We are a consumer brand that sells toys and small gadgets and has them built under contract. We want a foldable camera quadcopter drone for beginners, flown indoors and outside in calm, dry weather.

1. **Volume:** 200,000 a year. The contract assembler works with screwdrivers, small presses and soldering stations.
2. **Mass:** 98 g at take-off with the battery in.
3. **Flight time:** 0.11 h (6.6 minutes) of hovering on one charge of a single 3.7 V lithium cell.
4. **Folded size:** within 165 x 120 x 65 mm, propellers included. It folds and opens by hand without tools, and stays open in flight.
5. **Open size:** no more than 330 mm in width or length over the turning propellers, for use in a living room.
6. **Camera:** a live 720p picture ahead on the user's phone. The user sets the view by hand, anywhere from 30° above the horizon to straight down, and it stays there. A second, fixed view looks straight down.
7. **Orientation:** the pilot must be able to tell nose from tail in poor light.
8. **Battery:** changed without tools, impossible to insert the wrong way, with no bare cell in the user's hands. It charges outside the aircraft from the micro-USB lead that we already supply.
9. **Knocks:** after a landing at 1 m/s, on one support if need be, or a bump against a wall at 1 m/s, the user sets it right by hand and flies on.
10. **Safety:** EN 71-1 and EN IEC 62115. A propeller held fast must not overheat anything, and the blades must give way when they strike something.
11. **Spares:** the user can change a propeller blade with a small screwdriver.
12. **Control:** our 2.4 GHz handset.

# The design

## What each rotor has to lift

The pieces add up to about 112 g, not 98 g, so I size the drive for 112 g: 28 g of thrust per rotor.

A landing at 1 m/s carries 0.112 × 1² / 2 = 0.056 J. If one support takes it all through an arm that springs at about 2 N/mm, the force is √(2 × 2 × 56) ≈ 15 N. A rotor housing can also be caught in the direction in which its arm does not fold; I take 10 N there.

## Large slow rotors, small fast motors

| Option | Result |
|---|---|
| 55 mm propellers directly on the motors | Ideal hover power rises with 1/diameter: 121/55 = 2.2 times. Loses on flight time. |
| 121 mm rotors directly on 7 mm motors | 2.7 mN m at 0.59 mN m/A is 4.6 A, almost the stall current of 4.9 A. Fails. |
| 150 mm rotors, geared | 325 mm across, just allowed, but the front and rear tips pass 1 mm apart. Too close. |
| **121 mm rotors, geared** | 296 x 272 mm over the tips, with 30 mm between front and rear. Chosen. |

A 7 x 20 mm coreless motor lies along each arm. Its 11-tooth pinion drives a 54-tooth crown gear, 4.9:1. At 85 % efficiency a hover needs 2.7 / (4.9 × 0.85) = 0.65 mN m, or about 1.2 A with the idle current.

Four motors and the electronics draw 5.1 A. Over 0.11 h that takes 0.56 Ah from a 0.65 Ah cell.

## Arms stacked on two levels

The hinges stand 69 mm apart along the body, and the arms are 78 mm (front) and 74 mm (rear) from hinge to rotor. Folded, they cross beside the waist.

- **On one level**, they would have to lie side by side. That adds at least one 11.6 mm beam per side and takes the folded width from 107 to 130 mm. Too wide.
- **End to end**, with 13.5 mm of housing beyond each rotor, they could be only (69 − 27)/2 = 21 mm long. The large rotors would overlap.
- **On two levels**, the front arms' undersides stand 34.5 mm above the floor and the rear ones 14 mm. The folded rear hubs end at 34.2 mm, under the front shoulder.

The rear pair folds forward first, then the front pair folds back over it. The high front arms need 33 mm legs; two short feet under the tail carry the rest.

## A hinge that holds in flight and lets go in a bump

Each arm ends in a ring on a hollow 5 mm post. A steel leaf bears on a ramp at each end of the ring's cam and presses the arm against its stop. Front arms fold rearward and rear arms forward, so each pair yields when its housings are hit from its own end of the aircraft. Against a flat wall, though, the level aircraft's pod touches about 4 mm before the front housings, so it has to sit further back or be shown to take the bump.

The leaf's 8 N over a 19 mm span gives 38 N mm. On a 6 x 0.3 mm section that is about 420 MPa at rest. As the arm folds, the cam adds 0.4 mm to the leaf's 0.7 mm of bow, part of which is lost in hinge play and the give of the ribs, so the peak is over half as much again and the leaf's life is to be tested.

| Axis | Needed | Available |
|---|---|---|
| Rotor | 2.7 mN m in hover, 4.4 at full throttle | about 7 mN m at the 3 A limit |
| Arm fold | hold against up to 7 mN m of rotor reaction | 35 mN m on the stop; lets go at 80, about 1 N at the rotor (estimates, to be tested) |
| Blade fold | straighten in flight | 0.6 g at 30 mm radius and 7,600 rpm pulls with 11 N |
| Camera tilt | 7 g at 10 mm: 0.7 mN m | about 10 mN m from two rubber rings (to be tested) |

Each rotor shaft is 1.5 mm steel in two bronze bushes, 8.15 mm from centre to centre. Thrust lifts the gear's hub 0.12 mm against the upper bush, so the teeth never act as the end stop.

## Camera, pack and wiring

The nose camera sits below two lamps in a pod that turns on trunnions, from 35° up to straight down. The pod's carrier is also the belly tray, with the Wi-Fi module and the downward camera.

The cell lies in a closed case that slides into the tail and latches. Its contacts stand 4.4 and 9.2 mm to one side of the centre, so the main board's prongs find no slot in an inverted pack. The charger and its micro-USB socket are inside the case.

Two leads run through each arm and rise beside the hinge to a 3 A plug. The ring has a 1.1 mm slit, so 0.8 mm leads go in sideways with the plug already fitted. The controller holds each motor to 3 A. At part throttle a blocked motor can stay under 3 A and go on heating, so the trip level falls with the throttle: all four motors stop if one draws more than 2.5 A times the throttle for 0.3 s. Blocked, a motor would draw 4.9 A times the throttle, and still about 3.3 A times the throttle with its winding at 100 °C and the cell at 3.5 V. Running, it stays below the level: 1.2 A against 1.9 A in a hover, at about three quarters throttle, and 1.9 A against 2.5 A at full throttle. Level and time are to be tested.

## Materials and processes at 200,000 a year

| Pieces | Material | Process and what it asks |
|---|---|---|
| Shells, power button, battery deck, arms, covers, caps, legs, pod, carrier, pack case and lid, hubs | ABS | Injection moulding: walls mostly 0.9 to 1.2 mm, draft, ribs instead of lumps |
| Blades | PP | Injection moulding; edges 0.75 mm thick so that they fill |
| Pinion / crown gear | PA6 / acetal | Injection moulding, teeth in one mould half |
| Lamp lenses | PC | Injection moulding, polished |
| Rotor shaft | Stainless steel 304 | Cold heading, then knurling for the press fits |
| Detent leaf, pack clip, prong | 301 steel, phosphor bronze, brass | Stamping from strip |
| Pads and tape | Foam | Die cutting |
| Boards | FR4 | Etching and reflow |

Motors, bushes, cameras, Wi-Fi module, cell, plugs, rubber rings, switch and screws are bought.

## Built from the bottom up

1. Press the bush, gear, shaft and hub together in each arm while its housing is open. Press the legs onto the front gear caps. Add motor, cover and gear cap from below.
2. Tape both cameras into their nests. Close the pod, set it between the carrier's cheeks and press the pivots in from outside.
3. Screw the carrier under the lower shell. Place the arms, leaves, battery deck and main board, and plug the motors in.
4. Close the top shell with six screws, fit the blades and slide the pack in.

The assembler has no glue, so the pivots and legs are press fits. Each pivot is 0.05 mm thicker than its 5 mm hole, and the moulds are trimmed to that after the first shots. Four ribs on each leg's spigot stand 0.05 mm into the leg's wall and are crushed. A pivot must hold against the 5 mN m of its friction ring, which is 2 N at a radius of 2.5 mm. A landing pushes a leg on, but a sideways knock can pull it off, so the spigot needs a catch. Foam tape, 0.5 mm thick, holds the cameras.

One screw per rotor frees both blades. A motor change means opening the top shell, which I accept for a workshop repair.

## Check against the brief

| Need | Verdict |
|---|---|
| Volume, assembly | Volume isn't shown yet: mould cavities and assembly time for 200,000 a year, with 1.6 million blades, have to be worked out. Assembly met with screws, presses, solder and adhesive foam; the hold of the pressed pivots and legs is to be tested |
| 98 g | **Missed**: about 112 g. A smaller cell would save mass but cost flight time, and the walls are already thin. Will the buyer take 112 g? |
| 0.11 h hover | To be tested; 0.56 of 0.65 Ah by calculation |
| Folded size | Met: about 147 x 107 x 57 mm, within 165 x 120 x 65 |
| Stays open | To be tested: 35 against 7 mN m |
| Open size | Met: 296 x 272 mm, under 330 |
| Views | Range met: 35° up to straight down, plus the fixed view. Picture and holding friction to be tested |
| Nose visible | Two lamps in the pod, which point down when the camera does: **missed** then. The body needs its own white nose lamp and red tail lamp, for a little mass. The pod would hide a lamp in the brow from a pilot in front and below, so the lamps' places, holders and leads have to be worked out, then tested in poor light |
| Battery | Met: closed, keyed, latched by hand, micro-USB |
| Landing, bump | To be tested. 15 N × 75 mm on about 30 mm³ at the arm's root is 37 MPa, close to the yield of ABS even without notches, so the root needs thicker walls first |
| Safety standards, blocked rotor | To be tested. By calculation a blocked rotor trips the controller at any throttle: at least 3.3 A against 2.5 A, each times the throttle, or 3 A against 2.5 A at the current limit. Blades that strike something can swing back by at least 110° on their pins; how hard they hit is to be measured |
| Blade change | Met: one screw |
| Handset | 2.4 GHz receiver on board; pairing to be tested |

Weak spots, of which all but the last stay open:

- Thrust reserve is small: an estimated 1.65 times the weight on a full cell, but only 1.25 at 3.5 V. Before a spent cell drops it on someone, the controller has to land it by itself at that point, which is about 3.2 V under the 5.1 A of a hover. The voltage is to be tested, and may cost flight time. If the reserve proves too small outdoors in calm air, the aircraft needs less mass or stronger motors.
- The rear arms' open stops bear an estimated 13 N at the rotor, and the wall behind a folded front arm only 7 N. That is short of the 10 N above, so the wall needs a rib; the front arms' open stops are still to be calculated.
- A folded rear hub clears the shoulder by 0.3 mm, and hinge play can let it touch, so the rear arms must sit lower.
- Folded, legs and feet all stand near the tail, so the aircraft leans on its front end.

The model below doesn't have the body's own lamps or the other changes named above yet; they, the open tests and the buyer's answer on mass hold up its release.

design.py (build123d, millimetres) builds the pieces and their assembly, and ends with product, the parts list, where each made piece names the folder of its shop programs. Its other words: bodies: what moves as one, the first standing still; joins: how the copies of a body hold; joints: a tree, each at 0 in the pose drawn; stops: copies that meet at the end of a range; couples: gears, screws, belts and cables; followers: pushed along until they touch; cables: drawn only; order: each copy with the way it comes from, and how far; show: about six seconds of the product at work; bends: pressed aside as the other moves; limbs: a latch, tab or flap that bends as part of its piece; yearly: how many are made in a year; spec: the ratings, loads, sizes and flows of such a product; drives: what moves each axis; balances: it walks, flies, swims or balances. Part 1 of 3:

FILE: design.py
"""Folding camera quadcopter with four geared brushed drives. The nose points to -y, its left side to +x."""
import functools
import math

from build123d import *


ADD, CUT, KEEP = Mode.ADD, Mode.SUBTRACT, Mode.INTERSECT
SIDES = (1, -1)
ENDS = ("front", "rear")

# Mouldings and screws
WALL = 1.0
THIN = 0.9
SKIN = 0.95
RIB = 1.15
DRAFT = 1
RIB_DRAFT = 0.6
CORNER, ROOT = 0.5, 0.3  # radii where walls meet on the inside, and at the roots of ribs and bosses
SHUT_OFF = 3.5  # lean of edges at which the mould's halves meet
SCREW_D, SCREW_L = 1.4, 4
NOSE_SCREW_D, NOSE_SCREW_L = 1.7, 6
CAP_SCREW_L = 7
PILOT, PILOT_DEPTH = 1.1, 3.8
NOSE_PILOT = 1.3
CLEAR, HEAD_ROOM, BOSS = 1.6, 3.1, 3.2

# Arms: pivot of the left one, height of the underside, length, sweep, fold, ramp of the underside from the rotor
ARMS = {
    "front": dict(pivot=(21.5, -34.5), z=34.5, length=78, sweep=-31, fold=110, ramp=(55.5, 59.5)),
    "rear": dict(pivot=(24, 34.5), z=14, length=74, sweep=32, fold=-116, ramp=(51, 56)),
}
ARM_W, ARM_H = 11.6, 11
ROOT_LOW, ROOT_HIGH = 2.5, 9.5
ROOT_WEB, WEB_TAPER = 1.4, (18, 26)  # the side walls are thicker at the root; from the pivot
ROOT_OFFSET = 1.5  # the pivot lies toward the side to which the arm folds
RING_R, RING_BORE = 5.8, 9.5
CAM_R, CAM_EDGE, CAM_RUN, CAM_RAMP, CAM_LIFT = 6.3, 1.1, 12.5, 33, 0.4  # the detent's cam ends in a ramp, so many degrees before each seat
POST_D, POST_PLAY, END_PLAY, POST_PILOT = 5, 0.2, 0.2, 0.6
SPOKES, LOW_SPOKE = (33, 181), 270  # they tie the eye to the ring; the leads pass under the low one
TIE, LEAD_WAY = ((2.2, -2), (10, -6.4)), 5.6  # a web from the eye to the far wall, and the height of the leads' way under it
LEAD_SLOT, LEAD_SLIT = (190, 221), 1.1  # the leads rise through the slot, and are laid in sideways through the slit
TOP_STEP = (54, 58)  # from the rotor, on the folding side and the other
VENTS = ((13.6, 3.2), (19, 4), (25, 4))  # from the rotor, length
VENT_W, VENT_Y = 1.3, 2.5
HOUSING_R, CROWN_R, CROWN_TOP = 10.5, 9.3, 12.6
WELL_R, WELL_FLOOR = 3.3, 11.2
LUG_AT, LUG_D, LUG_Z, SOCKET_D = (-11.2, 6.3), 2.8, (2.8, 7.2), 3.6
KEY_ANGLE, KEY_R, KEY_W = 38, 11.4, 2.6
BAND = ((1, 10.2), (9.5, 9.3, 5), (13.5, 3.2, 3))
TAB_X, TAB_W, TAB_H, TAB_SCREW = 12.3, 4.8, 3.3, 11.05  # the housing's tab lies in the slot of the band
CAP_T, BAND_TOP, BAND_JOINT = 1.2, 4, 5.8
COVER_SCREW = 38  # from the rotor
BULKHEAD = 21  # from the pivot, where the folded arm meets its stop
ROOT_SCREW = 10.5  # from the pivot; its cross rib backs the open stop
BUTTRESS, BUTTRESS_TOP = 12.3, 21.5  # the open stop of the rear arms: from the pivot, height
LEG_X, LEG_TOP, LEG_TIP, LEG_WALL = 2.8, (9, 10.6), (5.6, 7.6), SKIN
LEAF_T, LEAF_SPAN, LEAF_L, LEAF_H, LEAF_EAR, LEAF_PRELOAD = 0.3, 19, 21.4, 6, 4, 0.7
LEAF_RIB, LEAF_BRACE = 1.25, 2  # the ribs that hold it, and the braces behind them
BRACE_AT = {"front": (-1.05, 3), "rear": (0.6, -0.2)}  # from the leaf's back, and their tops over the slots' floors
LEAF_R, LEAF_BEND, LEAF_FLANK = 1.2, 40, 0.35  # its nose

# Drive
MOTOR_D, MOTOR_L, MOTOR_SHAFT = 7, 20, 1
MOTOR_X, MOTOR_Z = -11.2, 5.1
CRADLES = (-16.1, -29)
MOTOR_PAD = (9, 3, 1)  # squeezed to 0.6
MODULE, PINION_TEETH, CROWN_TEETH, SHIFT, BACKLASH = 0.3, 11, 54, 0.3, 0.08
RATIO = CROWN_TEETH / PINION_TEETH
PINION_X, PINION_L = -10.1, 3.5
CROWN_FACE = (7.9, 8.9)
SHAFT_D, SHAFT_Z = 1.5, (0, 14.3)
NECK_D, NECK_Z = 1.4, 11  # the knurl on the neck passes through the upper bush
KNURL = 0.04  # height of the crests
BUSH_D, BUSH_L, BUSH_Z = 3, 2, (0.2, 8.35)
BUSH_PRESS, SHAFT_PRESS, SHAFT_FLOAT = 0.06, 0.02, 0.12
CRUSH = 0.05  # bite of the crush ribs on the legs' spigots
PIVOT_PRESS = 0.05

# Propellers; heights from the arm's underside
HUB_L, HUB_W, STEM_D, STEM_Z = 21, 7.6, 5, 11.5
HUB_Z = (14.4, 15.9, 18.3, 20.2)  # lower plate, blade gap, cap
PIN_X, PIN_D, PIN_PLAY, EYE_T = 6.5, 2.4, 0.2, 2.2
BLADE_Z = (HUB_Z[1] + HUB_Z[2]) / 2
# from the pin: leading edge, trailing edge, pitch angle, thickness
BLADE = ((2, 2.6, -2.6, 0, 1.2), (4.5, 3.9, -3.6, 6, 1.2), (7, 5.5, -5.2, 13, 1.1), (10, 6.5, -6.9, 16, 1.1), (14.5, 6.7, -8.3, 17, 1),
         (18, 6.5, -8, 16, 1), (34, 5.1, -6, 13, 0.9), (54, 3.4, -3.7, 10, 0.85))
BLADE_EDGE = 0.75  # blunt, so that the mould fills
CAMBER = 0.05
BLADE_FOLD = (114, 110)  # with and against the turning, until the blade meets the hub
ROTOR_ANGLE = {1: 53, -1: 127}  # clockwise and anticlockwise rotors at rest

# Fuselage. The back is a row of full arches: y, half width, top
BACK = ((-66, 18.6, 48), (-63, 20.6, 51.3), (-59, 22.6, 53.8), (-53, 24.6, 55.7), (-45, 26.3, 56.8), (-35, 27.2, 57), (-26, 26.2, 56.6),
        (-14, 23, 55.6), (0, 21.9, 54.1), (20, 21.4, 51.5), (38, 20.8, 48.9), (44, 20.5, 47.8), (49, 20.1, 46.2))
BACK_BASE, BACK_FULL = 20, 4.4
SEAM_FRONT, SEAM_MID, SEAM_REAR = 36.8, 30, 23.8
NOSE_Y, BROW_LEAN, WAIST_Y, STEP_Y, TAIL_Y = -62.5, 10, -16, 3.5, 47.5
WAIST, TAIL_X, SIDE_LEAN, SIDE_WALL = 20.3, 19.3, 3, 1.05
SHOULDER_Z, KEEL_Z, BELLY_Z = 34.5, 17, 11
KEEL_Y, KEEL_X, TRAY_LEAN = -50.5, (17.8, 19.7), 14
SPONSON_Z = 14.6
SPONSON = ((SEAM_REAR, ((17, 13.6), (30.2, 23.6), (30.2, 37.5), (17, 47.2))), (31, ((17, 15.4), (29.4, 24), (29.3, 37), (17, 46.6))),
           (32.8, ((17, 20.6), (27.4, 24.8), (27, 36), (17, 46))), (35.6, ((17, 23), (18.8, 25.5), (18.4, 42), (17, 45))))
PANEL = ((15.9, -41.5), (15.1, -18), (11.9, 38.5))
PETAL = ((15.9, -41.5), (21.2, -42.2, 3), (19.6, -53.6, 3.2), (14.1, -53.4, 1.5))
LINE_W, LINE_DEPTH, BROW_ROUND = 0.6, 0.25, 1.2
NOSE_SCREW, POCKET_Z = (16.5, -59), 48.8
BUTTON_Y, BUTTON_D, BUTTON_SEAT = -15.7, 9.4, 53.3
BUTTON_PLAY = 0.4  # over the flange, so that the shell never holds the switch down
CABLE_GATE = 12  # half width of the way for the pod's cables; it is open below, so that they come up with the carrier
FOOT_AT = (14.5, 35)
GATE_PAD = (7, 13, TAIL_Y - 0.9, TAIL_Y + 0.5)  # the lower shell is filled through it, under the pack

# Battery, deck and boards
PACK_W, PACK_H, PACK_Y, PACK_Z = 27.6, 10.6, (-11.4, 52), 24.3
PACK_PLAY = 0.25
CELL, CELL_FOLD = (25, 42, 7.5), 3
CELL_Y = 19.4
HOOKS_Y, HOOK_W, HOOK_L, BARB = (-5.4, 47.2), 4, 7, 0.4
LATCH_W, LATCH_T, LATCH_ROOT, LATCH_BITE, LATCH_SWING, LATCH_STOP = 20, 1.1, 34, 0.8, 6.3, 1.55
POLE_X = (4.4, 9.2)  # plus and minus; they stand off centre, so that the pack goes in only one way up
PRONG_T, PRONG_Z, PRONG_TIP, PRONG_PIN, PRONG_HOLE = 0.5, (27.6, 31.2), -6, 1.4, 1.6
PRONG_PIN_Y, PRONG_NOTCH, POLE_SLOT = -10.3, 29.2, 1.2
CLIP_T, CLIP_R, CLIP_W, CLIP_BACK, CLIP_STAND = 0.25, 0.5, 4, -4, 0.3
CLIP_PIN, CLIP_HOLE = 0.7, 0.8
CHARGER_W, CHARGER_Y, CHARGER_Z = 22, (-10.35, -2.75), 26.4
USB_X, USB_W, USB_H = -5.4, 8, 2.9  # micro-USB B socket, over its flange
CHARGE_LAMP = (-3.9, -4.2)
DECK_Y = (-13, 45.5)
DECK_TOP = PACK_Z + PACK_H + PACK_PLAY + THIN
DECK_SCREW = (17.2, 21)
RAIL_X, RAIL_GAP = 12.2, (6, 38)
BOARD_W, BOARD_Y, BOARD_Z, BOARD_T = 27, (-32, 33), 39, 0.8
BOARD_SCREWS = ((10.3, -18.5), (10.3, 19))
SWITCH_H, SWITCH_TRAVEL = 5, 0.25
BAROMETER_AT = (-9.2, 11.2)
MOTOR_PLUG_X, MOTOR_PLUG_IN = 8.8, 6.25  # the pins stand this far in from the board's ends
PLUG_PITCH, PLUG_HOLE, SOCKET, SOCKET_BACK, PLUG_OUT = 2.5, 1, (7.5, 8.2, 4.2), 1.5, 1.5  # JST EH, side entry
LAMP_PLUG, VIDEO_PLUG = (0, -28.7), (-10.2, -11)
TRAY_SCREW, CHEEK_SCREW = (13.2, -3), (17.3, -53.6)
VIDEO_AT, VIDEO_SIZE, VIDEO_Z = (0, -20), (25, 22, 0.8), 14.6
VIDEO_SCREWS = ((10, -12), (-10.5, -25))
VIDEO_SOCKET = (-6.5, -24.5)
DOWN_CAMERA_Y = -40

# Camera pod. Its own frame: z along the line of sight, y up, origin on the tilt axis
POD_AXIS, POD_TILT = (-70.3, 28.8), 23
POD_X, POD_R, POD_FULL, POD_GAP = 16.2, 17.6, 3.1, 0.7
FACE_Z, BEZEL_Z, RECESS, RIM_ROUND = 17.6, 16.4, 2.4, 0.7
# z, half width, half height, fullness, widening toward the top
POD_ROWS = ((0, POD_X, POD_R, POD_FULL, 0), (4, 16.1, 17.45, 3.1, 0), (8, 15.85, 17.1, 3.2, 0.01), (12, 15.4, 16.6, 3.3, 0.02),
            (14.8, 14.9, 16, 3.5, 0.03), (BEZEL_Z, 14.2, 15.2, 3.7, 0.05))
BEZEL, FACE_LINE, FACE_SHAPE = (13.4, 14.4), (12.3, 13.3), (4.1, 0.07)
EYE_RECESS = ((0.8, 12.1, 1.6), (10.8, 11.3, 4.6), (11.3, -0.4, 1.6), (0.8, 3, 2))
CAMERA_RECESS = ((0, 1.9, 2), (11, -1.6, 1.5), (9.5, -11.7, 3.2))
EYE_AT, EYE_D = (6.1, 7.2), 6.6
CAMERA_Y, CAMERA_W, CAMERA_BARREL = -4.3, 8, 5.6
EYE_SKIRT = 8
LAMP_W, LAMP_Y, LAMP_Z = 22, (1, 11.4), 11.2
LAMP_PADS = (1.8, 2.6)
LACING, LACING_D = (6, LAMP_PADS[1]), 1  # each lead is laced through a hole beside its pad
POD_SCREW = (8.6, -7.5)
CHEEK_X, CHEEK_R, CHEEK_ARM, CHEEK_END = (16.8, 19.8), 10, 1.1, -49
CHEEK_ROUND, CHEEK_HOLE = 0.8, (-53.3, 27.8)
KNOB_D, KNOB_T, TRUNNION_D, KNOB_SEAT = 13, 2.4, 4, 5
ORING_X, ORING_CORD = 14.4, 1
CHIN_Y = -53.7
TILT_UP, TILT_DOWN = 12, 90 + POD_TILT


def tan(degrees):
    return math.tan(math.radians(degrees))


def polar(r, degrees, centre=(0, 0)):
    return centre[0] + r * math.cos(math.radians(degrees)), centre[1] + r * math.sin(math.radians(degrees))


def both(*points):
    """The points and their mirror images on the right side."""
    return [(s * x, y) for x, y in points for s in SIDES]


def flipped(points, side=-1):
    return [(side * p[0], *p[1:]) for p in points][::side]


def whole(half):
    """A symmetric outline from its left half."""
    return [*half, *flipped([p for p in half if p[0]])]


def box(x0, x1, y0, y1, r=0):
    return [(x0, y0, r), (x1, y0, r), (x1, y1, r), (x0, y1, r)]


def bar(a, b, width):
    """The outline of a straight web from a to b."""
    square = math.degrees(math.atan2(b[1] - a[1], b[0] - a[0])) + 90
    return [polar(s * width / 2, square, p) for p, s in ((a, 1), (a, -1), (b, -1), (b, 1))]


def winding(points):
    return math.copysign(1, sum(a[0] * b[1] - a[1] * b[0] for a, b in zip(points, [*points[1:], points[0]])))


def inset(points, by):
    """The outline moved inward; the radii of its corners follow."""
    v = [Vector(p[0], p[1]) for p in points]
    turn = winding(points)
    out = []
    for k, p in enumerate(points):
        a, b = (v[k] - v[k - 1]).normalized(), (v[(k + 1) % len(v)] - v[k]).normalized()
        q = v[k] + Vector(-a.Y - b.Y, a.X + b.X) * (turn * by / (1 + a.dot(b)))
        r = max(p[2] - by * turn * math.copysign(1, a.cross(b).Z), 0.2) if len(p) > 2 and p[2] else 0
        out.append((q.X, q.Y, r))
    return out


def outline(points, plane=Plane.XY, at=0):
    """A face through corners (x, y) or (x, y, radius), on a plane."""
    points = list(points)[::int(winding(points))]
    v = [Vector(p[0], p[1]) for p in points]
    corners = []
    for k, p in enumerate(points):
        if len(p) < 3 or not p[2]:
            corners.append((v[k],))
            continue
        a, b = (v[k - 1] - v[k]).normalized(), (v[(k + 1) % len(v)] - v[k]).normalized()
        half = math.radians(a.get_angle(b)) / 2
        reach = p[2] / math.tan(half)
        corners.append((v[k] + a * reach, v[k] + (a + b).normalized() * (p[2] / math.sin(half) - p[2]), v[k] + b * reach))
    edges = []
    for here, then in zip(corners, corners[1:] + corners[:1]):
        if len(here) == 3:
            edges.append(Edge.make_three_point_arc(*here))
        if (then[0] - here[-1]).length > 1e-5:
            edges.append(Edge.make_line(here[-1], then[0]))
    return plane.offset(at) * Face(Wire(edges))


def prism(points, z0, z1, draft=0, mode=ADD, plane=Plane.XY):
    """Extrudes an outline from z0 to z1; it narrows on the way by the draft."""
    if draft:
        loft([outline(points, plane, z0), outline(inset(points, abs(z1 - z0) * tan(draft)), plane, z1)], ruled=True, mode=mode)
    else:
        extrude(outline(points, plane, z0), z1 - z0, dir=plane.z_dir, mode=mode)


def rib(points, root, tip, mode=ADD, draft=RIB_DRAFT):
    """A rib or slot that has this outline at its tip and widens toward its root."""
    prism(inset(points, -abs(tip - root) * tan(draft)), root, tip, draft, mode)


def post(places, d, root, tip, mode=ADD, draft=RIB_DRAFT):
    """Round bosses or holes of diameter d at their tip, wider toward their root."""
    wide = d / 2 + abs(tip - root) * tan(draft)
    with Locations(*[(x, y, (root + tip) / 2) for x, y in places]):
        if draft:
            Cone(*((wide, d / 2) if root < tip else (d / 2, wide)), abs(tip - root), mode=mode)
        else:
            Cylinder(d / 2, abs(tip - root), mode=mode)


def across(points, x0, x1, mode=ADD):
    """Extrudes a side view (y, z) along x."""
    prism(points, x0, x1, 0, mode, Plane.YZ)


def turned(points, mode=ADD):
    """Revolves a half section (r, z) about z."""
    revolve(outline(points, Plane.XZ), Axis.Z, mode=mode)


def creases(part, where=lambda middle: True, room=False):
    """The sharp inside corners of a piece, or the edges of a room that will form such corners; where picks them by their middles."""
    first, found = {}, []
    for face in part.faces():
        for edge in face.edges():
            other = first.setdefault(edge, face)
            if other is not face and where(middle := edge @ 0.5):
                turn = other.normal_at(middle).cross(face.normal_at(middle)).dot(edge % 0.5)
                if (-turn if room else turn) > 0.3:
                    found.append(edge)
    return found


def level(*heights):
    """Picks the corners that lie at one of these heights."""
    return lambda middle: any(abs(middle.Z - z) < 0.01 for z in heights)


def strip(lengths, bends, t, r):
    """The side view of a bent strip that starts at the origin along +x, with its metal on the left; a positive bend turns left."""
    outer, inner, at, heading = [], [], (0, 0), 0
    for k, length in enumerate(lengths):
        end = polar(length, heading, at)
        outer.append(Edge.make_line(at, end))
        inner.append(Edge.make_line(polar(t, heading + 90, at), polar(t, heading + 90, end)))
        if k < len(bends):
            radius = r + t if bends[k] > 0 else -r
            centre = polar(radius, heading + 90, end)
            for edges, size in ((outer, radius), (inner, radius - t)):
                edges.append(Edge.make_three_point_arc(*(polar(size, heading - 90 + bends[k] * f, centre) for f in (0, 0.5, 1))))
            heading += bends[k]
            at = polar(radius, heading - 90, centre)
    return Face(Wire([*outer, Edge.make_line(outer[-1] @ 1, inner[-1] @ 1), *inner, Edge.make_line(inner[0] @ 0, outer[0] @ 0)]))


def eased(rows, x):
    """The row at x, on curves that pass through the given rows and never overshoot them."""
    rates = [[(v - u) / (b[0] - a[0]) for u, v in zip(a, b)] for a, b in zip(rows, rows[1:])]
    slopes = [rates[0], *([2 * p * q / (p + q) if p * q > 0 else 0 for p, q in zip(a, b)] for a, b in zip(rates, rates[1:])), rates[-1]]
    k = min(max(sum(r[0] <= x for r in rows) - 1, 0), len(rows) - 2)
    h = rows[k + 1][0] - rows[k][0]
    t = (x - rows[k][0]) / h
    return [(1 + 2 * t) * (1 - t) ** 2 * a + t * (1 - t) ** 2 * h * p + t * t * (3 - 2 * t) * b + t * t * (t - 1) * h * q
            for a, b, p, q in zip(rows[k], rows[k + 1], slopes[k], slopes[k + 1])]


def arch(half, high, full, plane=Plane.XY):
    """Half of a full oval, from (half, 0) over (0, high) to (-half, 0); full = 2 is an ellipse."""
    steps = 16
    points = []
    for k in range(steps + 1):
        c, s = polar(1, 180 * k / steps)
        r = (abs(c) ** full + abs(s) ** full) ** (-1 / full)
        points.append(plane.from_local_coords((half * r * c, high * r * s)))
    pace = plane.y_dir * (high * math.pi / steps)
    return Edge.make_spline(points, [pace, -pace], parameters=list(range(steps + 1)), scale=False)


def closed(edge):
    return Face(Wire([edge, Edge.make_line(edge @ 1, edge @ 0)]))


def seat(end, side):
    """Where an arm's own frame lies: its origin under the rotor, x outward."""
    arm = ARMS[end]
    heading = arm["sweep"] if side > 0 else 180 - arm["sweep"]
    return Location((side * arm["pivot"][0], arm["pivot"][1], arm["z"]), (0, 0, heading)) * Location((arm["length"], -hand(end, side) * ROOT_OFFSET, 0))


def hand(end, side):
    """1 for the arms that fold anticlockwise; their rotors turn clockwise."""
    return side if end == "front" else -side


POD_PLACE = Location((0, *POD_AXIS), (90 - POD_TILT, 0, 0))


def in_arm(end, side, x, y, z=0):
    """A point of an arm, with y toward the side to which it folds."""
    return (seat(end, side) * Location((x, hand(end, side) * y, z))).position


# ---------------------------------------------------------------- fuselage

SEAM = [(NOSE_Y, SEAM_FRONT), (WAIST_Y, SEAM_FRONT), (STEP_Y - 0.4, SEAM_MID), (STEP_Y, SEAM_REAR), (TAIL_Y + 40, SEAM_REAR)]
BROW_TOP = (NOSE_Y - 22 * tan(BROW_LEAN), SEAM_FRONT + 22)
PLAN = [(30, -75), (30, WAIST_Y - 9), (WAIST, WAIST_Y + 1, 8), (WAIST, 16), (TAIL_X, TAIL_Y, 3)]
STERN = [(SEAM_REAR, 0, 0), (16, 0.3, 0.2), (BELLY_Z, 2, 0.6)]  # height, drawn in at the sides and at the ends
POCKET = [(NOSE_SCREW[0] + x, NOSE_SCREW[1] + y, r) for x, y, r in ((-2.3, 2.3, 0.7), (2.3, 1.9, 2), (2.1, -2.2, 2), (-1.9, -5.2, 0.9))]
PACK_TOP = PACK_Z + PACK_H
TAIL_GATE = PACK_W / 2 + PACK_PLAY


@functools.cache
def back(wall=0.0):
    """The arched back, or the room under it."""
    first, last, count = BACK[0][0], BACK[-1][0], 32
    with BuildPart() as body:
        sections = []
        for k in range(count + 1):
            y, half, top = eased(BACK, first + (last - first) * k / count)
            _, half_next, top_next = eased(BACK, y + 0.1)
            half -= wall * math.hypot(1, (half_next - half) * 10)
            top -= wall * math.hypot(1, (top_next - top) * 10)
            full = BACK_FULL + wall / 8  # so that the wall is as thick at the shoulders
            sections.append(closed(arch(half, top - BACK_BASE, full, Plane((0, y, BACK_BASE), (1, 0, 0), (0, -1, 0)))))
        loft(sections)
    return body.part


def back_width(y, z):
    _, half, top = eased(BACK, y)
    return half * (1 - ((z - BACK_BASE) / (top - BACK_BASE)) ** BACK_FULL) ** (1 / BACK_FULL)


def sponson(plan, wall=0.0):
    return inset([(10, plan[0][1]), plan[0], (*plan[1], 1.6), (*plan[2], 1.6), plan[3], (10, plan[3][1])], wall)


@functools.cache
def upper_body(wall=0.0):
    """The back with its drawn-in waist and the two sponsons, or the room inside them."""
    low = SEAM_REAR - 1 - wall
    levels = [(low, SPONSON[0][1]), *[(z - wall * k / 2.4, plan) for k, (z, plan) in enumerate(SPONSON[1:], 1)]]
    with BuildPart() as body:
        add(back(wall))
        prism(inset(whole(PLAN), wall * SIDE_WALL / THIN - (SEAM_REAR - low) * tan(SIDE_LEAN)), low, 60, SIDE_LEAN, KEEP)
        for side in SIDES:
            loft([outline(flipped(sponson(plan, wall), side), at=z) for z, plan in levels], ruled=True)
    return body.part


@functools.cache
def pod_barrel(gap=0.0):
    """The round back of the pod, about the x axis."""
    with BuildPart() as body:
        revolve(closed(arch(POD_X + gap, POD_R + gap, POD_FULL)), Axis.X)
    return body.part


def by_arm(end, angle, x, y):
    """A point along (x) and beside (y) the left arm, from its pivot, when it is folded by the angle."""
    arm = ARMS[end]
    return polar(math.hypot(x, y), arm["sweep"] + angle + math.copysign(1, arm["fold"]) * math.degrees(math.atan2(y, x)), arm["pivot"])


def arm_window(end):
    """What the left arm sweeps through the wall. The ends of the window are its stops, but the rear arm opens against a buttress."""
    fold, inner = ARMS[end]["fold"], ARM_W / 2 - ROOT_OFFSET
    outer = ARM_W / 2 + ROOT_OFFSET + (0.3 if end == "rear" else 0)
    return [by_arm(end, *p) for p in ((0, 0, -outer), (0, 24, -outer), (fold / 2, 30, 0), (fold, 21, inner), (fold, 0, inner))]


def buttress():
    """The top of a hollow corner behind the left rear arm. It leans aft, for the mould; only its far end touches the arm."""
    face = ARM_W / 2 + ROOT_OFFSET + 0.05
    return [by_arm("rear", 0, 2.4, -face - 0.5), by_arm("rear", 0, BUTTRESS - 2.5, -face), (*by_arm("rear", 0, BUTTRESS, -face), 0.3),
            (*by_arm("rear", 0, BUTTRESS, -face - 0.8), 0.4), (TAIL_X - 3, TAIL_Y - 0.4), (TAIL_X - 1.2, TAIL_Y - 1.7)]


SILL = ARMS["rear"]["z"] + ROOT_LOW - END_PLAY
BUTTRESS_WEB = [(29.7, 36.2), (29.9, 46.9), (22, 43), (22, 42)]  # under the arm; it ties the buttress to the sponson
BUTTRESS_CORE = [(22.2, 43.7, 0.5), (27, 46.3, 0.5), (19.6, 46.1, 0.5)]


NOSE_HALF = (2 * LEAF_R + LEAF_T) * polar(1, LEAF_BEND)[1] + polar(LEAF_FLANK, LEAF_BEND)[0]
NOSE_HIGH = (2 * LEAF_R + LEAF_T) * (1 - polar(1, LEAF_BEND)[0]) + polar(LEAF_FLANK, LEAF_BEND)[1]


def leaf_back(end):
    """x of the back of the left detent leaf."""
    seated = CAM_R - (ROOT_HIGH - LEAF_H / 2) * tan(DRAFT) - CAM_LIFT
    return ARMS[end]["pivot"][0] - seated + LEAF_PRELOAD - NOSE_HIGH - LEAF_T


def leaf_ends(end):
    """y of the two ribs that hold it."""
    return [ARMS[end]["pivot"][1] + s * (LEAF_SPAN + LEAF_RIB) / 2 for s in SIDES]


def leaf_ear(end):
    """The height of the floor of their slots."""
    return ARMS[end]["z"] + ROOT_HIGH - LEAF_EAR


@functools.cache
def panel_lines():
    """The shallow line round the long panel, and the two sunken petals."""
    with BuildPart() as lines:
        with BuildSketch(Plane.XY.offset(40)) as strokes:
            panel = whole(list(PANEL))
            add(outline(inset(panel, -LINE_W / 2)))
            add(outline(inset(panel, LINE_W / 2)), mode=CUT)
            add(outline(box(-20, 20, PANEL[0][1] - 2, PANEL[0][1] + 0.6 * LINE_W)), mode=CUT)
            for side in SIDES:
                add(outline(flipped(box(PANEL[0][0] - LINE_W / 2, PANEL[0][0] + LINE_W / 2, PANEL[0][1] - 0.1, PANEL[0][1] + 0.5), side)))
                add(outline(flipped(inset(PETAL, -LINE_W / 2), side)))
        extrude(strokes.sketch, 20, dir=(0, 0, 1))
        add(back().moved(Location((0, 0, -LINE_DEPTH))), mode=CUT)
    return lines.part


BROW_BACK = whole([(40, -80), (40, NOSE_Y + 0.6), (13.5, NOSE_Y + 0.6, 3), (9, NOSE_Y - 1, 3)])  # cored out over the pod
RIBBED_BOSS = [(*polar(v, a + 90, polar(u, a)), r) for a in range(0, 360, 90) for u, v, r in ((3.4, -RIB / 2, 0), (3.4, RIB / 2, 0), (RIB / 2, RIB / 2, 1.7))]


def make_top_shell():
    front = ARMS["front"]
    with BuildPart() as pads:  # they keep the wall's thickness under the petals, and stiffen the flat crest between the front arms
        prism(box(-17, 17, front["pivot"][1] - 10, front["pivot"][1] + 8, 1), 60, 40, DRAFT)
        for side in SIDES:
            prism(flipped(inset(PETAL, -1), side), 60, 40, DRAFT)
        add(back(THIN).moved(Location((0, 0, -LINE_DEPTH))), mode=CUT)
    with BuildPart() as room:
        add(upper_body(THIN))
        prism(BROW_BACK, 15, 62, -DRAFT, CUT)
        fillet(creases(room.part, lambda at: at.Z > SEAM_REAR and not SPONSON[1][0] < at.Z < SPONSON[2][0], room=True), CORNER)  # all but the sponsons' blunt ridges
        for side in SIDES:
            rib(flipped(inset(POCKET, -WALL), side), 60, POCKET_Z - WALL, CUT)
        post([(0, BUTTON_Y)], BUTTON_D + 2.4, 60, BUTTON_SEAT, CUT)
        for arm in ARMS.values():  # a ribbed boss over each arm post
            (x, y), z = arm["pivot"], arm["z"] + ROOT_HIGH + END_PLAY
            for side in SIDES:
                rib([(side * x + u, y + v, r) for u, v, r in RIBBED_BOSS], z + 13, z, CUT)
        for side in SIDES:  # keepers over the front detent leaves
            for y in leaf_ends("front"):
                rib(flipped(box(leaf_back("front") - 0.8, leaf_back("front") + 1.2, y - RIB / 2, y + RIB / 2), side),
                    60, front["z"] + ROOT_HIGH + END_PLAY, CUT)
        fillet(creases(room.part, lambda at: at.Z > SEAM_FRONT, room=True), ROOT)
        add(pads.part, mode=CUT)
    with BuildPart() as shell:
        add(upper_body())
        fillet(creases(shell.part), CORNER)
        across([BROW_TOP, *SEAM, (SEAM[-1][0], 0), (-90, 0), (-90, BROW_TOP[1])], -40, 40, CUT)
        fillet(shell.faces().sort_by(Axis.Y)[0].edges().filter_by(GeomType.LINE, reverse=True), BROW_ROUND)
        add(room.part, mode=CUT)
        with Locations((0, *POD_AXIS)):
            add(pod_barrel(POD_GAP), mode=CUT)
        for side in SIDES:
            prism(flipped(arm_window("front"), side), SEAM_FRONT - 2, front["z"] + ROOT_HIGH + END_PLAY, 0, CUT)
            rib(flipped(POCKET, side), 60, POCKET_Z, CUT, 4)
        post(both(NOSE_SCREW), NOSE_SCREW_D + 0.2, POCKET_Z + 1, POCKET_Z - WALL - 0.5, CUT, 0)
        rib(box(-TAIL_GATE, TAIL_GATE, TAIL_Y - 3, TAIL_Y + 3), SEAM_REAR - 1, PACK_TOP + PACK_PLAY, CUT, SHUT_OFF)
        for arm in ARMS.values():
            z = arm["z"] + ROOT_HIGH + END_PLAY
            post(both(arm["pivot"]), POST_D + 0.15, z - 0.2, z + POST_PILOT, CUT, 0)
            post(both(arm["pivot"]), PILOT, z, z + POST_PILOT + PILOT_DEPTH, CUT, 0)
        post([(0, BUTTON_Y)], BUTTON_D + 0.5, 60, BUTTON_SEAT - 1, CUT, 0)
        prism(box(-0.75, 0.75, BUTTON_Y - 7, BUTTON_Y), BUTTON_SEAT - 1, BUTTON_SEAT + 1.2, 0, CUT)  # the button's keyway
        add(panel_lines(), mode=CUT)
    return shell.part


def shoulder(wall, z, lean):
    """The outline under the front of the top shell."""
    first, last = NOSE_Y - 1, WAIST_Y + 1
    rim = [(back_width(y, SEAM_FRONT) - wall - lean, y, z) for y in (first + (last - first) * k / 12 for k in range(13))]
    left, right = Edge.make_spline(rim), Edge.make_spline([(-x, y, z) for x, y, z in rim[::-1]])
    return Face(Wire([left, Edge.make_line(left @ 1, right @ 0), right, Edge.make_line(right @ 1, left @ 0)]))


def lower_body(wall=0.0):
    """Shoulders, keel, stern and sponsons under the seam, or the room inside them."""
    top, side_wall = SEAM_FRONT + 1 + wall, wall * RIB / WALL
    waist = (SEAM_FRONT - SEAM_REAR) * tan(SIDE_LEAN)
    keel = [(KEEL_X[0], KEEL_Y, 1.5 + 0.7 * wall), (KEEL_X[1], WAIST_Y), (KEEL_X[1], STEP_Y + 2 + 2 * wall)]
    with BuildPart() as body:
        loft([shoulder(wall, top, -0.2), shoulder(wall, SHOULDER_Z + side_wall, 0.5)], ruled=True)
        prism(inset(whole([(30, NOSE_Y), (30, WAIST_Y - 9.9), (WAIST - waist - 0.3, WAIST_Y + 0.2)]), wall), top + 1, SHOULDER_Z - 1, DRAFT, KEEP)
        prism(inset(whole(keel), side_wall), top, KEEL_Z + side_wall, DRAFT)
        levels = [(SEAM_REAR + 1 + wall, 0, 0), *STERN[1:-1], (BELLY_Z + wall, *STERN[-1][1:])]
        loft([outline(inset(whole([(WAIST - x, STEP_Y + y), (WAIST - x, 16), (TAIL_X - x, TAIL_Y - y, 3)]), side_wall), at=z) for z, x, y in levels], ruled=True)
        for side in SIDES:
            prism(flipped(sponson(SPONSON[0][1], side_wall + 0.1), side), SEAM_REAR + 0.5 + wall, SPONSON_Z + side_wall, 3)
    return body.part


CABLE_WAY = box(-CABLE_GATE, CABLE_GATE, KEEL_Y - 2, KEEL_Y + 4)
POST_FLOOR = {"front": SHOULDER_Z, "rear": SPONSON_Z}


def make_lower_shell():
    rail_top = PACK_Z - 0.05
    (front, rear), low, nose = RAIL_GAP, BELLY_Z + 0.8, DECK_Y[0] - 4.6
    with BuildPart() as runner:  # the battery slides on two of these, which have shallow lead-ins; their noses back the pack's stop
        rib(box(RAIL_X - RIB + 0.05, RAIL_X - 0.05, nose, TAIL_Y - 0.75), BELLY_Z, rail_top + 3.5)
        across([(nose - 1, KEEL_Z + 0.5), (STEP_Y + 0.6, KEEL_Z + 0.5), (STEP_Y + 0.7, BELLY_Z + 0.5), (TAIL_Y, BELLY_Z + 0.5), (TAIL_Y, SEAM_REAR - 0.3),
                (TAIL_Y - 1, SEAM_REAR - 0.1), (TAIL_Y - 4.6, rail_top), (rear, rail_top), (rear - 1, low), (front + 1, low), (front, rail_top - 2.2),
                (front - 9, rail_top), (DECK_Y[0] - 0.1, rail_top), (DECK_Y[0] - 0.15, rail_top + 4), (nose - 1, rail_top + 4)], RAIL_X - 3, RAIL_X + 3, KEEP)
    with BuildPart() as room:  # the inside
        add(lower_body(WALL))
        fillet(creases(room.part, level(SHOULDER_Z + RIB, KEEL_Z + RIB, BELLY_Z + WALL), room=True), CORNER)
        for side in SIDES:
            half = LEAF_RIB / 2 + (leaf_ear("front") + 3 - SHOULDER_Z - RIB) * tan(RIB_DRAFT)
            for y in leaf_ends("front"):  # the leaf's ribs run on into the wall
                rib(flipped(box(leaf_back("front") + 1, 22, y - half, y + half), side), KEEL_Z, SHOULDER_Z + RIB, CUT)
            aft, fore = leaf_ends("rear")
            for x, y0, y1 in ((leaf_back("rear") - 1.8, aft - 0.8, aft + 0.8), (DECK_SCREW[0] - 1.8, DECK_SCREW[1] - 1.8, fore + 0.8)):  # footings
                rib(flipped(box(x, 21.5, y0, y1), side), BELLY_Z, SPONSON_Z + RIB + 0.1, CUT)
    with BuildPart() as shell:
        add(lower_body())
        fillet(creases(shell.part, level(SHOULDER_Z, KEEL_Z, SPONSON_Z)), CORNER)
        add(room.part, mode=CUT)
        across([(-90, SEAM_FRONT), *SEAM[1:], (SEAM[-1][0], 60), (-90, 60)], -40, 40, CUT)
        prism(whole([(16.8, NOSE_Y - 1), (15.2, NOSE_SCREW[1] - 1.7), (14.3, NOSE_SCREW[1]), (14.3, KEEL_Y + 0.02)]), SEAM_FRONT + 1, SHOULDER_Z - 1, 0, CUT)
        rib(CABLE_WAY, SEAM_FRONT + 1, KEEL_Z - 0.1, CUT, SHUT_OFF)
        rib(box(-RAIL_X + 0.7, RAIL_X - 0.7, DECK_Y[0] - 0.1, DECK_Y[0] + WALL + 0.1), KEEL_Z + 0.5, KEEL_Z + 3.5)
        fillet(creases(shell.part, lambda at: abs(at.X) < RAIL_X and at.Y > nose), CORNER)
        add([runner.part, runner.part.mirror(Plane.YZ)])
        fillet(creases(shell.part, lambda at: abs(at.X) < RAIL_X + 0.5 and at.Y > nose - 0.5 and at.Z < SEAM_REAR - 0.1), ROOT)
        for side in SIDES:
            prism(flipped(arm_window("rear"), side), SEAM_REAR + 1, SILL, 0, CUT)
            high = BUTTRESS_TOP - SPONSON_Z
            add(Solid.extrude(outline(flipped(buttress(), side), at=BUTTRESS_TOP), (0, -high * tan(DRAFT), -high)))
            prism(flipped(BUTTRESS_WEB, side), SPONSON_Z, SILL)
            prism(flipped(BUTTRESS_CORE, side), BUTTRESS_TOP + 0.1, SPONSON_Z + RIB, DRAFT, CUT)
            foot = box(side * FOOT_AT[0] - 1.6, side * FOOT_AT[0] + 1.6, FOOT_AT[1] - 2.4, FOOT_AT[1] + 2.4, 1.3)
            rib(foot, BELLY_Z + 0.1, 0, ADD, 3)
            rib(inset(foot, WALL), BELLY_Z + WALL + 0.1, WALL, CUT, 3)
        prism(box(*GATE_PAD), SEAM_REAR, SEAM_REAR - 1.6, DRAFT)
        for end, arm in ARMS.items():
            post(both(arm["pivot"]), POST_D + 2, POST_FLOOR[end] + 0.5, arm["z"] + ROOT_LOW - 0.05)
            x, ear, (out, high) = leaf_back(end), leaf_ear(end), BRACE_AT[end]
            for side in SIDES:  # slotted ribs for the detent leaf
                for y, way in zip(leaf_ends(end), SIDES):
                    foot = (KEEL_Z if end == "front" else SPONSON_Z) + 0.5
                    rib(flipped(box(x - 1.5, x + 1.95, y - LEAF_RIB / 2, y + LEAF_RIB / 2), side), foot, ear + 3)
                    rib(flipped(bar((x + out, y), (x + out, y + way * LEAF_BRACE), THIN), side), foot, ear + high)  # a brace
                    slot = [(x, ear), (x + 0.7, ear), (x + 0.75, ear + 4.5), (x - 0.8, ear + 4.5), (x - 0.75, ear + 3.1), (x, ear + 1.9)]
                    prism(flipped(slot, side), -y - 0.9, -y + 0.9, 0, CUT, Plane.XZ)
        fillet([edge for edge in creases(shell.part) if edge.length > 15] + creases(shell.part, level(BELLY_Z)), ROOT)  # tall ribs, collars and feet
        for end, arm in ARMS.items():
            ring, top = arm["z"] + ROOT_LOW, arm["z"] + ROOT_HIGH + END_PLAY + POST_PILOT
            turned_post = [(0, ring - 0.1), (POST_D / 2 + 0.08, ring - 0.1), (POST_D / 2, top - 0.3), (POST_D / 2 - 0.3, top), (0, top)]
            with Locations(*both(arm["pivot"])):
                add(Solid.revolve(outline(turned_post, Plane.XZ), 360, Axis.Z))
            post(both(arm["pivot"]), HEAD_ROOM, POST_FLOOR[end] - 0.1, top - WALL, CUT)
            post(both(arm["pivot"]), CLEAR, top - WALL - 0.1, top + 0.1, CUT, 0)
        for place, root, tip in ((DECK_SCREW, SPONSON_Z + 0.3, rail_top), (BOARD_SCREWS[0], KEEL_Z + 0.5, BOARD_Z)):
            post(both(place), BOSS, root, tip, ADD, DRAFT)
            post(both(place), PILOT, tip + 0.1, tip - PILOT_DEPTH, CUT, 0)
        post(both(NOSE_SCREW), BOSS + 0.3, SHOULDER_Z + 0.5, POCKET_Z - WALL, ADD, DRAFT)
        post(both(NOSE_SCREW), NOSE_PILOT, POCKET_Z, POCKET_Z - NOSE_SCREW_L - 0.8, CUT, 0)
        post(both(TRAY_SCREW), BOSS, KEEL_Z + 0.5, KEEL_Z + PILOT_DEPTH + WALL)
        post(both(TRAY_SCREW), PILOT, KEEL_Z - 0.1, KEEL_Z + PILOT_DEPTH, CUT, 0)
        post(both(CHEEK_SCREW), CLEAR, SHOULDER_Z - 0.1, SHOULDER_Z + RIB + 0.1, CUT, 0)
        for opening in (box(-13.2, 13.2, KEEL_Y + 3, BOARD_SCREWS[0][1] - 2.5, 2), box(-7.8, 7.8, BOARD_SCREWS[0][1] - 5, DECK_Y[0] - 1, 2),
                        box(-10, 10, DECK_Y[0] + 2, STEP_Y - 1, 2), *(flipped(box(*sizes, 1.2), side) for sizes in ((13, 17.6, -19.5, -5.6), (11, 16.2, -42.8, -26.2)) for side in SIDES)):
            prism(opening, KEEL_Z - 0.5, KEEL_Z + RIB + CORNER, 0, CUT)
        for x, last in (*((3.2 * k, 44) for k in range(-3, 4)), *both((14.6, 17.5))):  # belly vents
            prism(box(x - 1, x + 1, 7, last, 0.9), BELLY_Z - 0.5, BELLY_Z + WALL + 0.5, 0, CUT)
    return shell.part


def make_power_button():
    flange = BUTTON_SEAT - BUTTON_PLAY
    with BuildPart() as skin:
        post([(0, BUTTON_Y)], BUTTON_D, flange - 0.5, 58)
        add(back(), mode=KEEP)
    with BuildPart() as ring:
        post([(0, BUTTON_Y)], 6.2, 50, 58, ADD, 0)
        post([(0, BUTTON_Y)], 6.2 - 2 * LINE_W, 49, 59, CUT, 0)
        prism(box(-1.2, 1.2, BUTTON_Y, BUTTON_Y + 4), 49, 59, 0, CUT)
        prism(box(-LINE_W / 2, LINE_W / 2, BUTTON_Y - 0.3, BUTTON_Y + 3.4, 0.25), 50, 58)
        add(back().moved(Location((0, 0, -LINE_DEPTH))), mode=CUT)
    with BuildPart() as button:
        add(skin.part)
        add(ring.part, mode=CUT)
        post([(0, BUTTON_Y)], BUTTON_D + 2, flange, flange - THIN, ADD, 0)
        prism(box(-0.5, 0.5, BUTTON_Y - 5.5, BUTTON_Y - 4.3), flange - 0.2, flange + 1, 0)  # key
        post([(0, BUTTON_Y)], BUTTON_D - 2 * WALL, flange - 1, BUTTON_SEAT + 0.85, CUT)
        post([(0, BUTTON_Y)], 2.4, BUTTON_SEAT + 0.95, BOARD_Z + BOARD_T + SWITCH_H)
    return button.part


DECK_END = [(DECK_Y[1] - 0.1, PACK_Z - 1), (DECK_Y[1] + 5, PACK_Z - 1), (DECK_Y[1] + 5, PACK_Z + 14), (DECK_Y[1] - 0.1 - 15 * tan(SHUT_OFF), PACK_Z + 14)]
ARCH_TOP = PACK_Z + 9
*DECK_ARCHES, FRONT_ARCH = [[(a, PACK_Z - 0.15), (b, PACK_Z - 0.15), (b - 1, ARCH_TOP, 1.5), (a + 1, ARCH_TOP, 1.5)] for a, b in ((-8, 17.5), (26.5, 41), (-10.5, 1.5))]
TUNNEL = box(-TAIL_GATE, TAIL_GATE, DECK_Y[0] + RIB + 0.12, DECK_Y[1] + 2)


def prong_slot(x):
    return box(x - 0.5, x + 0.5, DECK_Y[0] - 1, DECK_Y[0] + 4)


def make_battery_deck():
    """The battery's tunnel, open below, with the main board on its roof. Its front wall stops the pack and carries the prongs."""
    foot, half = PACK_Z - 0.05, TAIL_GATE
    with BuildPart() as deck:
        rib(box(-half - WALL, half + WALL, DECK_Y[0] + 0.12, DECK_Y[1] - 0.12), foot, DECK_TOP)
        rib(TUNNEL, foot - 0.1, DECK_TOP - THIN, CUT)
        for side in SIDES:
            prism(flipped(box(half + 0.5, DECK_SCREW[0] + 1.9, DECK_SCREW[1] - 2.2, leaf_ends("rear")[1] + 1), side), foot, foot + WALL)
            prism(flipped(box(half + 0.5, leaf_back("rear") + 0.5, leaf_ends("rear")[0] - 2, leaf_ends("rear")[0] - 0.1), side), foot, foot + WALL)
        for x in POLE_X:
            rib(prong_slot(x), DECK_TOP + 0.1, PRONG_NOTCH - 0.2, CUT, SHUT_OFF)
        for opening in (DECK_END, *DECK_ARCHES):
            across(opening, -20, 20, CUT)
        prism(FRONT_ARCH, -DECK_Y[0] - 3, -DECK_Y[0] + 3, 0, CUT, Plane.XZ)
        post(both(DECK_SCREW), CLEAR, foot - 0.1, foot + WALL + 0.1, CUT, 0)
        post(both(BOARD_SCREWS[1]), BOSS, DECK_TOP - 0.3, BOARD_Z)
        post(both(BOARD_SCREWS[1]), PILOT, BOARD_Z + 0.1, DECK_TOP - THIN - 0.1, CUT, 0)
        for window in (box(-12.5, 12.5, DECK_Y[0] + 3, BOARD_SCREWS[1][1] - 2.5, 2), box(-12.5, 12.5, BOARD_SCREWS[1][1] + 2.5, DECK_Y[1] - 4, 2)):
            prism(window, DECK_TOP + 0.1, DECK_TOP - THIN - 0.1, 0, CUT)
    return deck.part


TRAY_FLOOR = BELLY_Z + THIN
CHEEK_LOW = [(CHEEK_END, KEEL_Z - WALL), (-57.5, KEEL_Z - WALL), polar(CHEEK_R - 0.1, -70, POD_AXIS)]
TRAY = whole([(KEEL_X[0] - 0.35, KEEL_Y + 0.35, 3), (KEEL_X[1] - 0.35, WAIST_Y), (KEEL_X[1] - 0.35, STEP_Y - 0.4, 3)])


def cheek():
    """The left cheek: a disc on a flat arm, both drafted from the top."""
    y, z = POD_AXIS
    top, low = z + CHEEK_R + 0.2, KEEL_Z - WALL - 0.2
    with BuildPart() as part:
        rib(box(CHEEK_X[0], CHEEK_X[1], y - CHEEK_R - 1, y + KNOB_D / 2 - 0.1), low, top)
        rib(box(CHEEK_X[1] - CHEEK_ARM, CHEEK_X[1], y, CHEEK_END - 0.3), low, top)
        with BuildSketch(Plane.YZ.offset(CHEEK_X[0] - 2)) as side_view:
            with Locations(POD_AXIS):
                Circle(CHEEK_R)
            add(outline([*CHEEK_LOW, POD_AXIS, (y, SHOULDER_Z - 0.3), (CHEEK_END, SHOULDER_Z - 0.3)]))
            add(outline(box(NOSE_Y - 0.5, CHEEK_END, SHOULDER_Z - 0.3, top)), mode=CUT)
        extrude(side_view.sketch, 8, dir=(1, 0, 0), mode=KEEP)
        face = part.faces().sort_by(Axis.X)[-1]
        fillet([edge for edge in face.edges() if edge.geom_type != GeomType.LINE or edge.center().Z < z - CHEEK_R / 2 and edge.center().Y < CHEEK_LOW[1][0]], CHEEK_ROUND)
        with BuildSketch(Plane.YZ.offset(CHEEK_X[0] - 1)) as notch:
            add(outline([POD_AXIS, polar(16, 88, POD_AXIS), polar(16, 143, POD_AXIS)]))
            with Locations(POD_AXIS):
                Circle(CHEEK_R - 2, mode=CUT)
        extrude(notch.sketch, 2.6, dir=(1, 0, 0), mode=CUT)
    return part.part


def knob_seat():
    """The flat and the hole for the left pivot cap, and a groove that cores the cheek out behind it."""
    face = CHEEK_X[1] - 0.05
    section = [(0, CHEEK_X[0] - 1), (KNOB_SEAT / 2, CHEEK_X[0] - 1), (KNOB_SEAT / 2, face), (KNOB_SEAT / 2 + 1.2, face), (KNOB_SEAT / 2 + 1.3, CHEEK_X[0] + 1.1, CORNER),
               (KNOB_D / 2 - 1.2, CHEEK_X[0] + 1.1, CORNER), (KNOB_D / 2 - 1.1, face), (KNOB_D / 2 + 0.2, face), (KNOB_D / 2 + 0.3, face + 1), (0, face + 1)]
    return Solid.revolve(outline(section, Plane.XZ), 360, Axis.Z).moved(Location((0, *POD_AXIS), (0, 90, 0)))


def cheek_hole():
    """The small oblong hole behind the left cheek."""
    y, z = CHEEK_HOLE
    return Solid.extrude(outline(box(y - 0.9, y + 0.9, z - 0.55, z + 0.55, 0.5), Plane.YZ, CHEEK_X[1] - 1), (3, 0, 0))

def make_camera_carrier():
    """The vented belly tray, whose two cheeks carry the pod."""
    floor = TRAY_FLOOR
    nest = box(-CAMERA_W / 2 - 0.1, CAMERA_W / 2 + 0.1, DOWN_CAMERA_Y - CAMERA_W / 2 - 0.1, DOWN_CAMERA_Y + CAMERA_W / 2 + 0.1, CORNER)
    with BuildPart() as carrier:
        prism(TRAY, KEEL_Z, BELLY_Z, TRAY_LEAN)
        prism(box(-CHEEK_X[1] + 0.4, CHEEK_X[1] - 0.4, CHIN_Y, CHEEK_END - 0.2), KEEL_Z - 1.2, KEEL_Z)  # the pod's lower stop
        prism(inset(TRAY, THIN), KEEL_Z + 0.1, floor, TRAY_LEAN, CUT)
        post(both(TRAY_SCREW), HEAD_ROOM + 2 * THIN, floor - 0.3, KEEL_Z)
        post(VIDEO_SCREWS, BOSS, floor - 0.3, VIDEO_Z)
        prism(inset(nest, -THIN), floor - 0.1, floor + 2.2)
        fillet(creases(carrier.part), CORNER)
        left = cheek()
        add([left, left.mirror(Plane.YZ)])
        post(both(CHEEK_SCREW), BOSS, KEEL_Z - WALL, SHOULDER_Z)
        fillet([edge for edge in creases(carrier.part) if edge.length > CHEEK_R], ROOT)
        post(both(CHEEK_SCREW), PILOT, SHOULDER_Z + 0.1, SHOULDER_Z - PILOT_DEPTH, CUT, 0)
        for seats in (knob_seat(), cheek_hole()):
            add([seats, seats.mirror(Plane.YZ)], mode=CUT)
        post(both(TRAY_SCREW), HEAD_ROOM, BELLY_Z - 0.1, KEEL_Z - WALL, CUT)
        post(both(TRAY_SCREW), CLEAR, KEEL_Z - WALL - 0.1, KEEL_Z + 0.1, CUT, 0)
        prism(nest, floor, floor + 3, 0, CUT)
        post([(0, DOWN_CAMERA_Y)], CAMERA_BARREL + 0.3, BELLY_Z - 0.1, floor + 0.1, CUT, 0)
        post(VIDEO_SCREWS, PILOT, VIDEO_Z + 0.1, BELLY_Z - 0.1, CUT, 0)
        for k in range(-2, 3):
            prism(box(3 * k - 0.95, 3 * k + 0.95, VIDEO_AT[1] - 13, VIDEO_AT[1] + 20, 0.9), BELLY_Z - 0.1, floor + 0.1, 0, CUT)
        for x, y in both((9, DOWN_CAMERA_Y + 2), (12, DOWN_CAMERA_Y + 2), (15, VIDEO_AT[1] + 3)):
            prism(box(x - 0.95, x + 0.95, y - 8, y + 9, 0.9), BELLY_Z - 0.1, floor + 0.1, 0, CUT)
        for x, y in both((9, VIDEO_AT[1] + 1.5), (12, VIDEO_AT[1] + 1.5)):
            prism(box(x - 0.95, x + 0.95, y - 3.8, y + 3.8, 0.9), BELLY_Z - 0.1, floor + 0.1, 0, CUT)
    return carrier.part


# ---------------------------------------------------------------- camera pod

def pod_section(z, half, high, full, widening):
    points = []
    for k in range(32):
        c, s = polar(1, 360 * k / 32 - 90)
        r = (abs(c) ** full + abs(s) ** full) ** (-1 / full)
        points.append((half * r * c * (1 + widening * r * s), high * r * s, z))
    return Face(Wire([Edge.make_spline(points, periodic=True, parameters=list(range(33)))]))


def pod_nose(wall, end):
    rows = [eased(POD_ROWS, end * math.sin(math.radians(8.5 * k)) / math.sin(math.radians(68))) for k in range(9)]
    return [pod_section(z, half - wall, high - wall, full, widening) for z, half, high, full, widening in rows]


def pod_eyes(mode=CUT):
    """The bearings for the two trunnions, each with a groove for its friction ring."""
    bore, groove = TRUNNION_D / 2 + 0.12, TRUNNION_D / 2 + 0.8 * ORING_CORD
    x0, x1 = ORING_X - 0.7 * ORING_CORD, ORING_X + 0.7 * ORING_CORD
    for side in SIDES:
        section = [(10, 0), (20, 0), (20, bore), (x1, bore), (x1, groove), (x0, groove), (x0, bore), (10, bore)]
        revolve(outline(flipped(section, side)), Axis.X, mode=mode)


EYE_BLOCK = box(ORING_X - 0.7 * ORING_CORD - THIN, POD_X + 1, -3.7, 3.7)
POD_FLOOR, POD_CORING = FACE_Z - RECESS - WALL, 1


def make_pod_front():
    nest = box(-CAMERA_W / 2 - 0.1, CAMERA_W / 2 + 0.1, CAMERA_Y - CAMERA_W / 2 - 0.1, CAMERA_Y + CAMERA_W / 2 + 0.1)
    with BuildPart() as room:
        loft(pod_nose(THIN, POD_FLOOR + POD_CORING))
        loft([pod_section(z, FACE_LINE[0] - less, FACE_LINE[1] - less, *FACE_SHAPE) for z, less in ((POD_FLOOR, 0.9), (POD_FLOOR + POD_CORING + 0.1, 0.5))], ruled=True, mode=CUT)
        for side in SIDES:
            rib(flipped(EYE_BLOCK, side), POD_FLOOR + 2, -1, CUT)
    with BuildPart() as pod:
        loft(pod_nose(0, BEZEL_Z))
        loft([pod_section(BEZEL_Z - 0.1, BEZEL[0] + 0.2, BEZEL[1] + 0.2, *FACE_SHAPE), pod_section(FACE_Z, BEZEL[0] - 0.2, BEZEL[1] - 0.2, *FACE_SHAPE)], ruled=True)
        prism(whole(CAMERA_RECESS), FACE_Z, FACE_Z - RECESS, 30, CUT)
        for side in SIDES:
            prism(flipped(EYE_RECESS, side), FACE_Z, FACE_Z - RECESS, 20, CUT)
        fillet(pod.faces().sort_by(Axis.Z)[-1].edges(), RIM_ROUND)
        add(room.part, mode=CUT)
        line = pod_section(FACE_Z, *FACE_LINE, *FACE_SHAPE) - pod_section(FACE_Z, FACE_LINE[0] - LINE_W, FACE_LINE[1] - LINE_W, *FACE_SHAPE)
        extrude(line, 0.4, dir=(0, 0, -1), mode=CUT)
        prism(inset(nest, -THIN), POD_FLOOR + 0.1, POD_FLOOR - 2.5)
        prism(nest, POD_FLOOR, POD_FLOOR - 3, 0, CUT)
        post([(0, CAMERA_Y)], CAMERA_BARREL + 0.2, FACE_Z - 1, POD_FLOOR - 0.1, CUT, 0)
        post(both(EYE_AT), EYE_D + 0.2, FACE_Z - 1, POD_FLOOR - 0.1, CUT, 0)
        post([(0, EYE_AT[1])], BOSS, POD_FLOOR + 0.1, LAMP_Z)
        post([(0, EYE_AT[1])], PILOT, LAMP_Z - 0.1, LAMP_Z + PILOT_DEPTH, CUT, 0)
        post(both(POD_SCREW), BOSS, POD_FLOOR + 0.1, -0.8)
        post(both(POD_SCREW), PILOT, -0.9, PILOT_DEPTH - 0.8, CUT, 0)
        pod_eyes()
    return pod.part


def make_pod_rear():
    with BuildPart() as room:
        add(pod_barrel(-THIN))
        for side in SIDES:
            rib(flipped(EYE_BLOCK, side), -POD_R, 1, CUT)
        post(both(POD_SCREW), HEAD_ROOM + 2 * THIN + 0.2, -POD_R, 1, CUT)
    with BuildPart() as pod:
        add(pod_barrel())
        add(room.part, mode=CUT)
        prism(box(-20, 20, -20, 20), 0, 20, 0, CUT)
        post(both(POD_SCREW), HEAD_ROOM, -POD_R, -0.8 - WALL, CUT)
        post(both(POD_SCREW), BOSS + 0.2, 0.1, -0.8, CUT, 0)
        post(both(POD_SCREW), CLEAR, 0, -2, CUT, 0)
        rib(box(-4, 4, -POD_R + 1.6, POD_R - 2.2, 3), -POD_R - 1, -3, CUT)  # the cables' slot
        pod_eyes()
    return pod.part


def make_lamp_lens():
    """Its axis is z; the flange bears on z = 0."""
    skirt, r = LAMP_Z - POD_FLOOR + 0.05, EYE_D / 2
    with BuildPart() as lens:
        turned([(0, 0.4), (EYE_SKIRT / 2 - WALL - 0.6, 0.4), (EYE_SKIRT / 2 - WALL - 0.6, -WALL), (EYE_SKIRT / 2 - WALL - 0.05, -WALL - 0.3), (EYE_SKIRT / 2 - WALL, skirt),
                (EYE_SKIRT / 2, skirt), (EYE_SKIRT / 2 - 0.05, 0), (r, 0), (r - 0.05, 1.7, 0.3), (r - 0.9, 1.7), (r - 1.3, 1.4), (1.5, 1.4), (0.9, 2.2, 1), (0, 2.2)])
        post([polar(r - 0.9, 45 * k) for k in range(8)], 0.7, 1.8, 1.35, CUT, 20)  # a ring of facets
    return lens.part


def make_pivot_cap():
    """Its axis is z, its rim lies on z = 0 and its trunnion points to -z."""
    seat_end, tip = CHEEK_X[0] - CHEEK_X[1], EYE_BLOCK[0][0] - CHEEK_X[1]
    r, shank = KNOB_D / 2, (KNOB_SEAT + PIVOT_PRESS) / 2
    with BuildPart() as cap:
        turned([(0, KNOB_T), (r - 0.2, KNOB_T, 0.6), (r, 0), (r - WALL, 0), (r - WALL - 0.1, KNOB_T - WALL), (shank, KNOB_T - WALL), (shank, seat_end + 0.3),
                (shank - 0.3, seat_end), (TRUNNION_D / 2, seat_end), (TRUNNION_D / 2, tip + 0.6), (TRUNNION_D / 2 - 0.3, tip), (1.05, tip), (0.95, KNOB_T - WALL), (0, KNOB_T - WALL)])
    return cap.part


# ---------------------------------------------------------------- arms

def detent_seats(end):
    """Where the leaf's nose lies on the ring, with the arm open and folded."""
    opened = 180 + abs(ARMS[end]["sweep"])
    return opened, opened - abs(ARMS[end]["fold"])


def arm_plan(end):
    """The beam and its ring from above. The leaf's nose rests on a ramp at each end of the cam, and so presses the arm against its stops."""
    half, length, (opened, shut) = ARM_W / 2, ARMS[end]["length"], detent_seats(end)
    ramp = polar(CAM_R - CAM_EDGE, CAM_RAMP + CAM_RUN)[0] + CAM_EDGE + 0.01
    relief = ramp - 0.45
    # tangents: direction from the pivot, distance, radius to the next one
    lines = [(270, half + ROOT_OFFSET, 1.5), (245, RING_R, 3), (opened + 15, RING_R, 0), (opened - CAM_RAMP, relief, 0), (opened + CAM_RAMP, ramp, CAM_EDGE),
             (opened - CAM_RUN, CAM_R, CAM_R - 0.1), (shut + CAM_RUN, CAM_R, CAM_EDGE), (shut - CAM_RAMP, ramp, 0.4), (shut + CAM_RAMP, relief, 0.4),
             (shut - 15, RING_R, 3), (60, RING_R, 2), (90, half - ROOT_OFFSET, 0)]
    corners = []
    for (a, p, r), (b, q, _) in zip(lines, lines[1:]):
        (ca, sa), (cb, sb) = polar(1, a), polar(1, b)
        det = ca * sb - sa * cb
        corners.append((-length + (p * sb - q * sa) / det, ROOT_OFFSET + (q * ca - p * cb) / det, r))
    return [(-6, -half), *corners, (-6, half)]
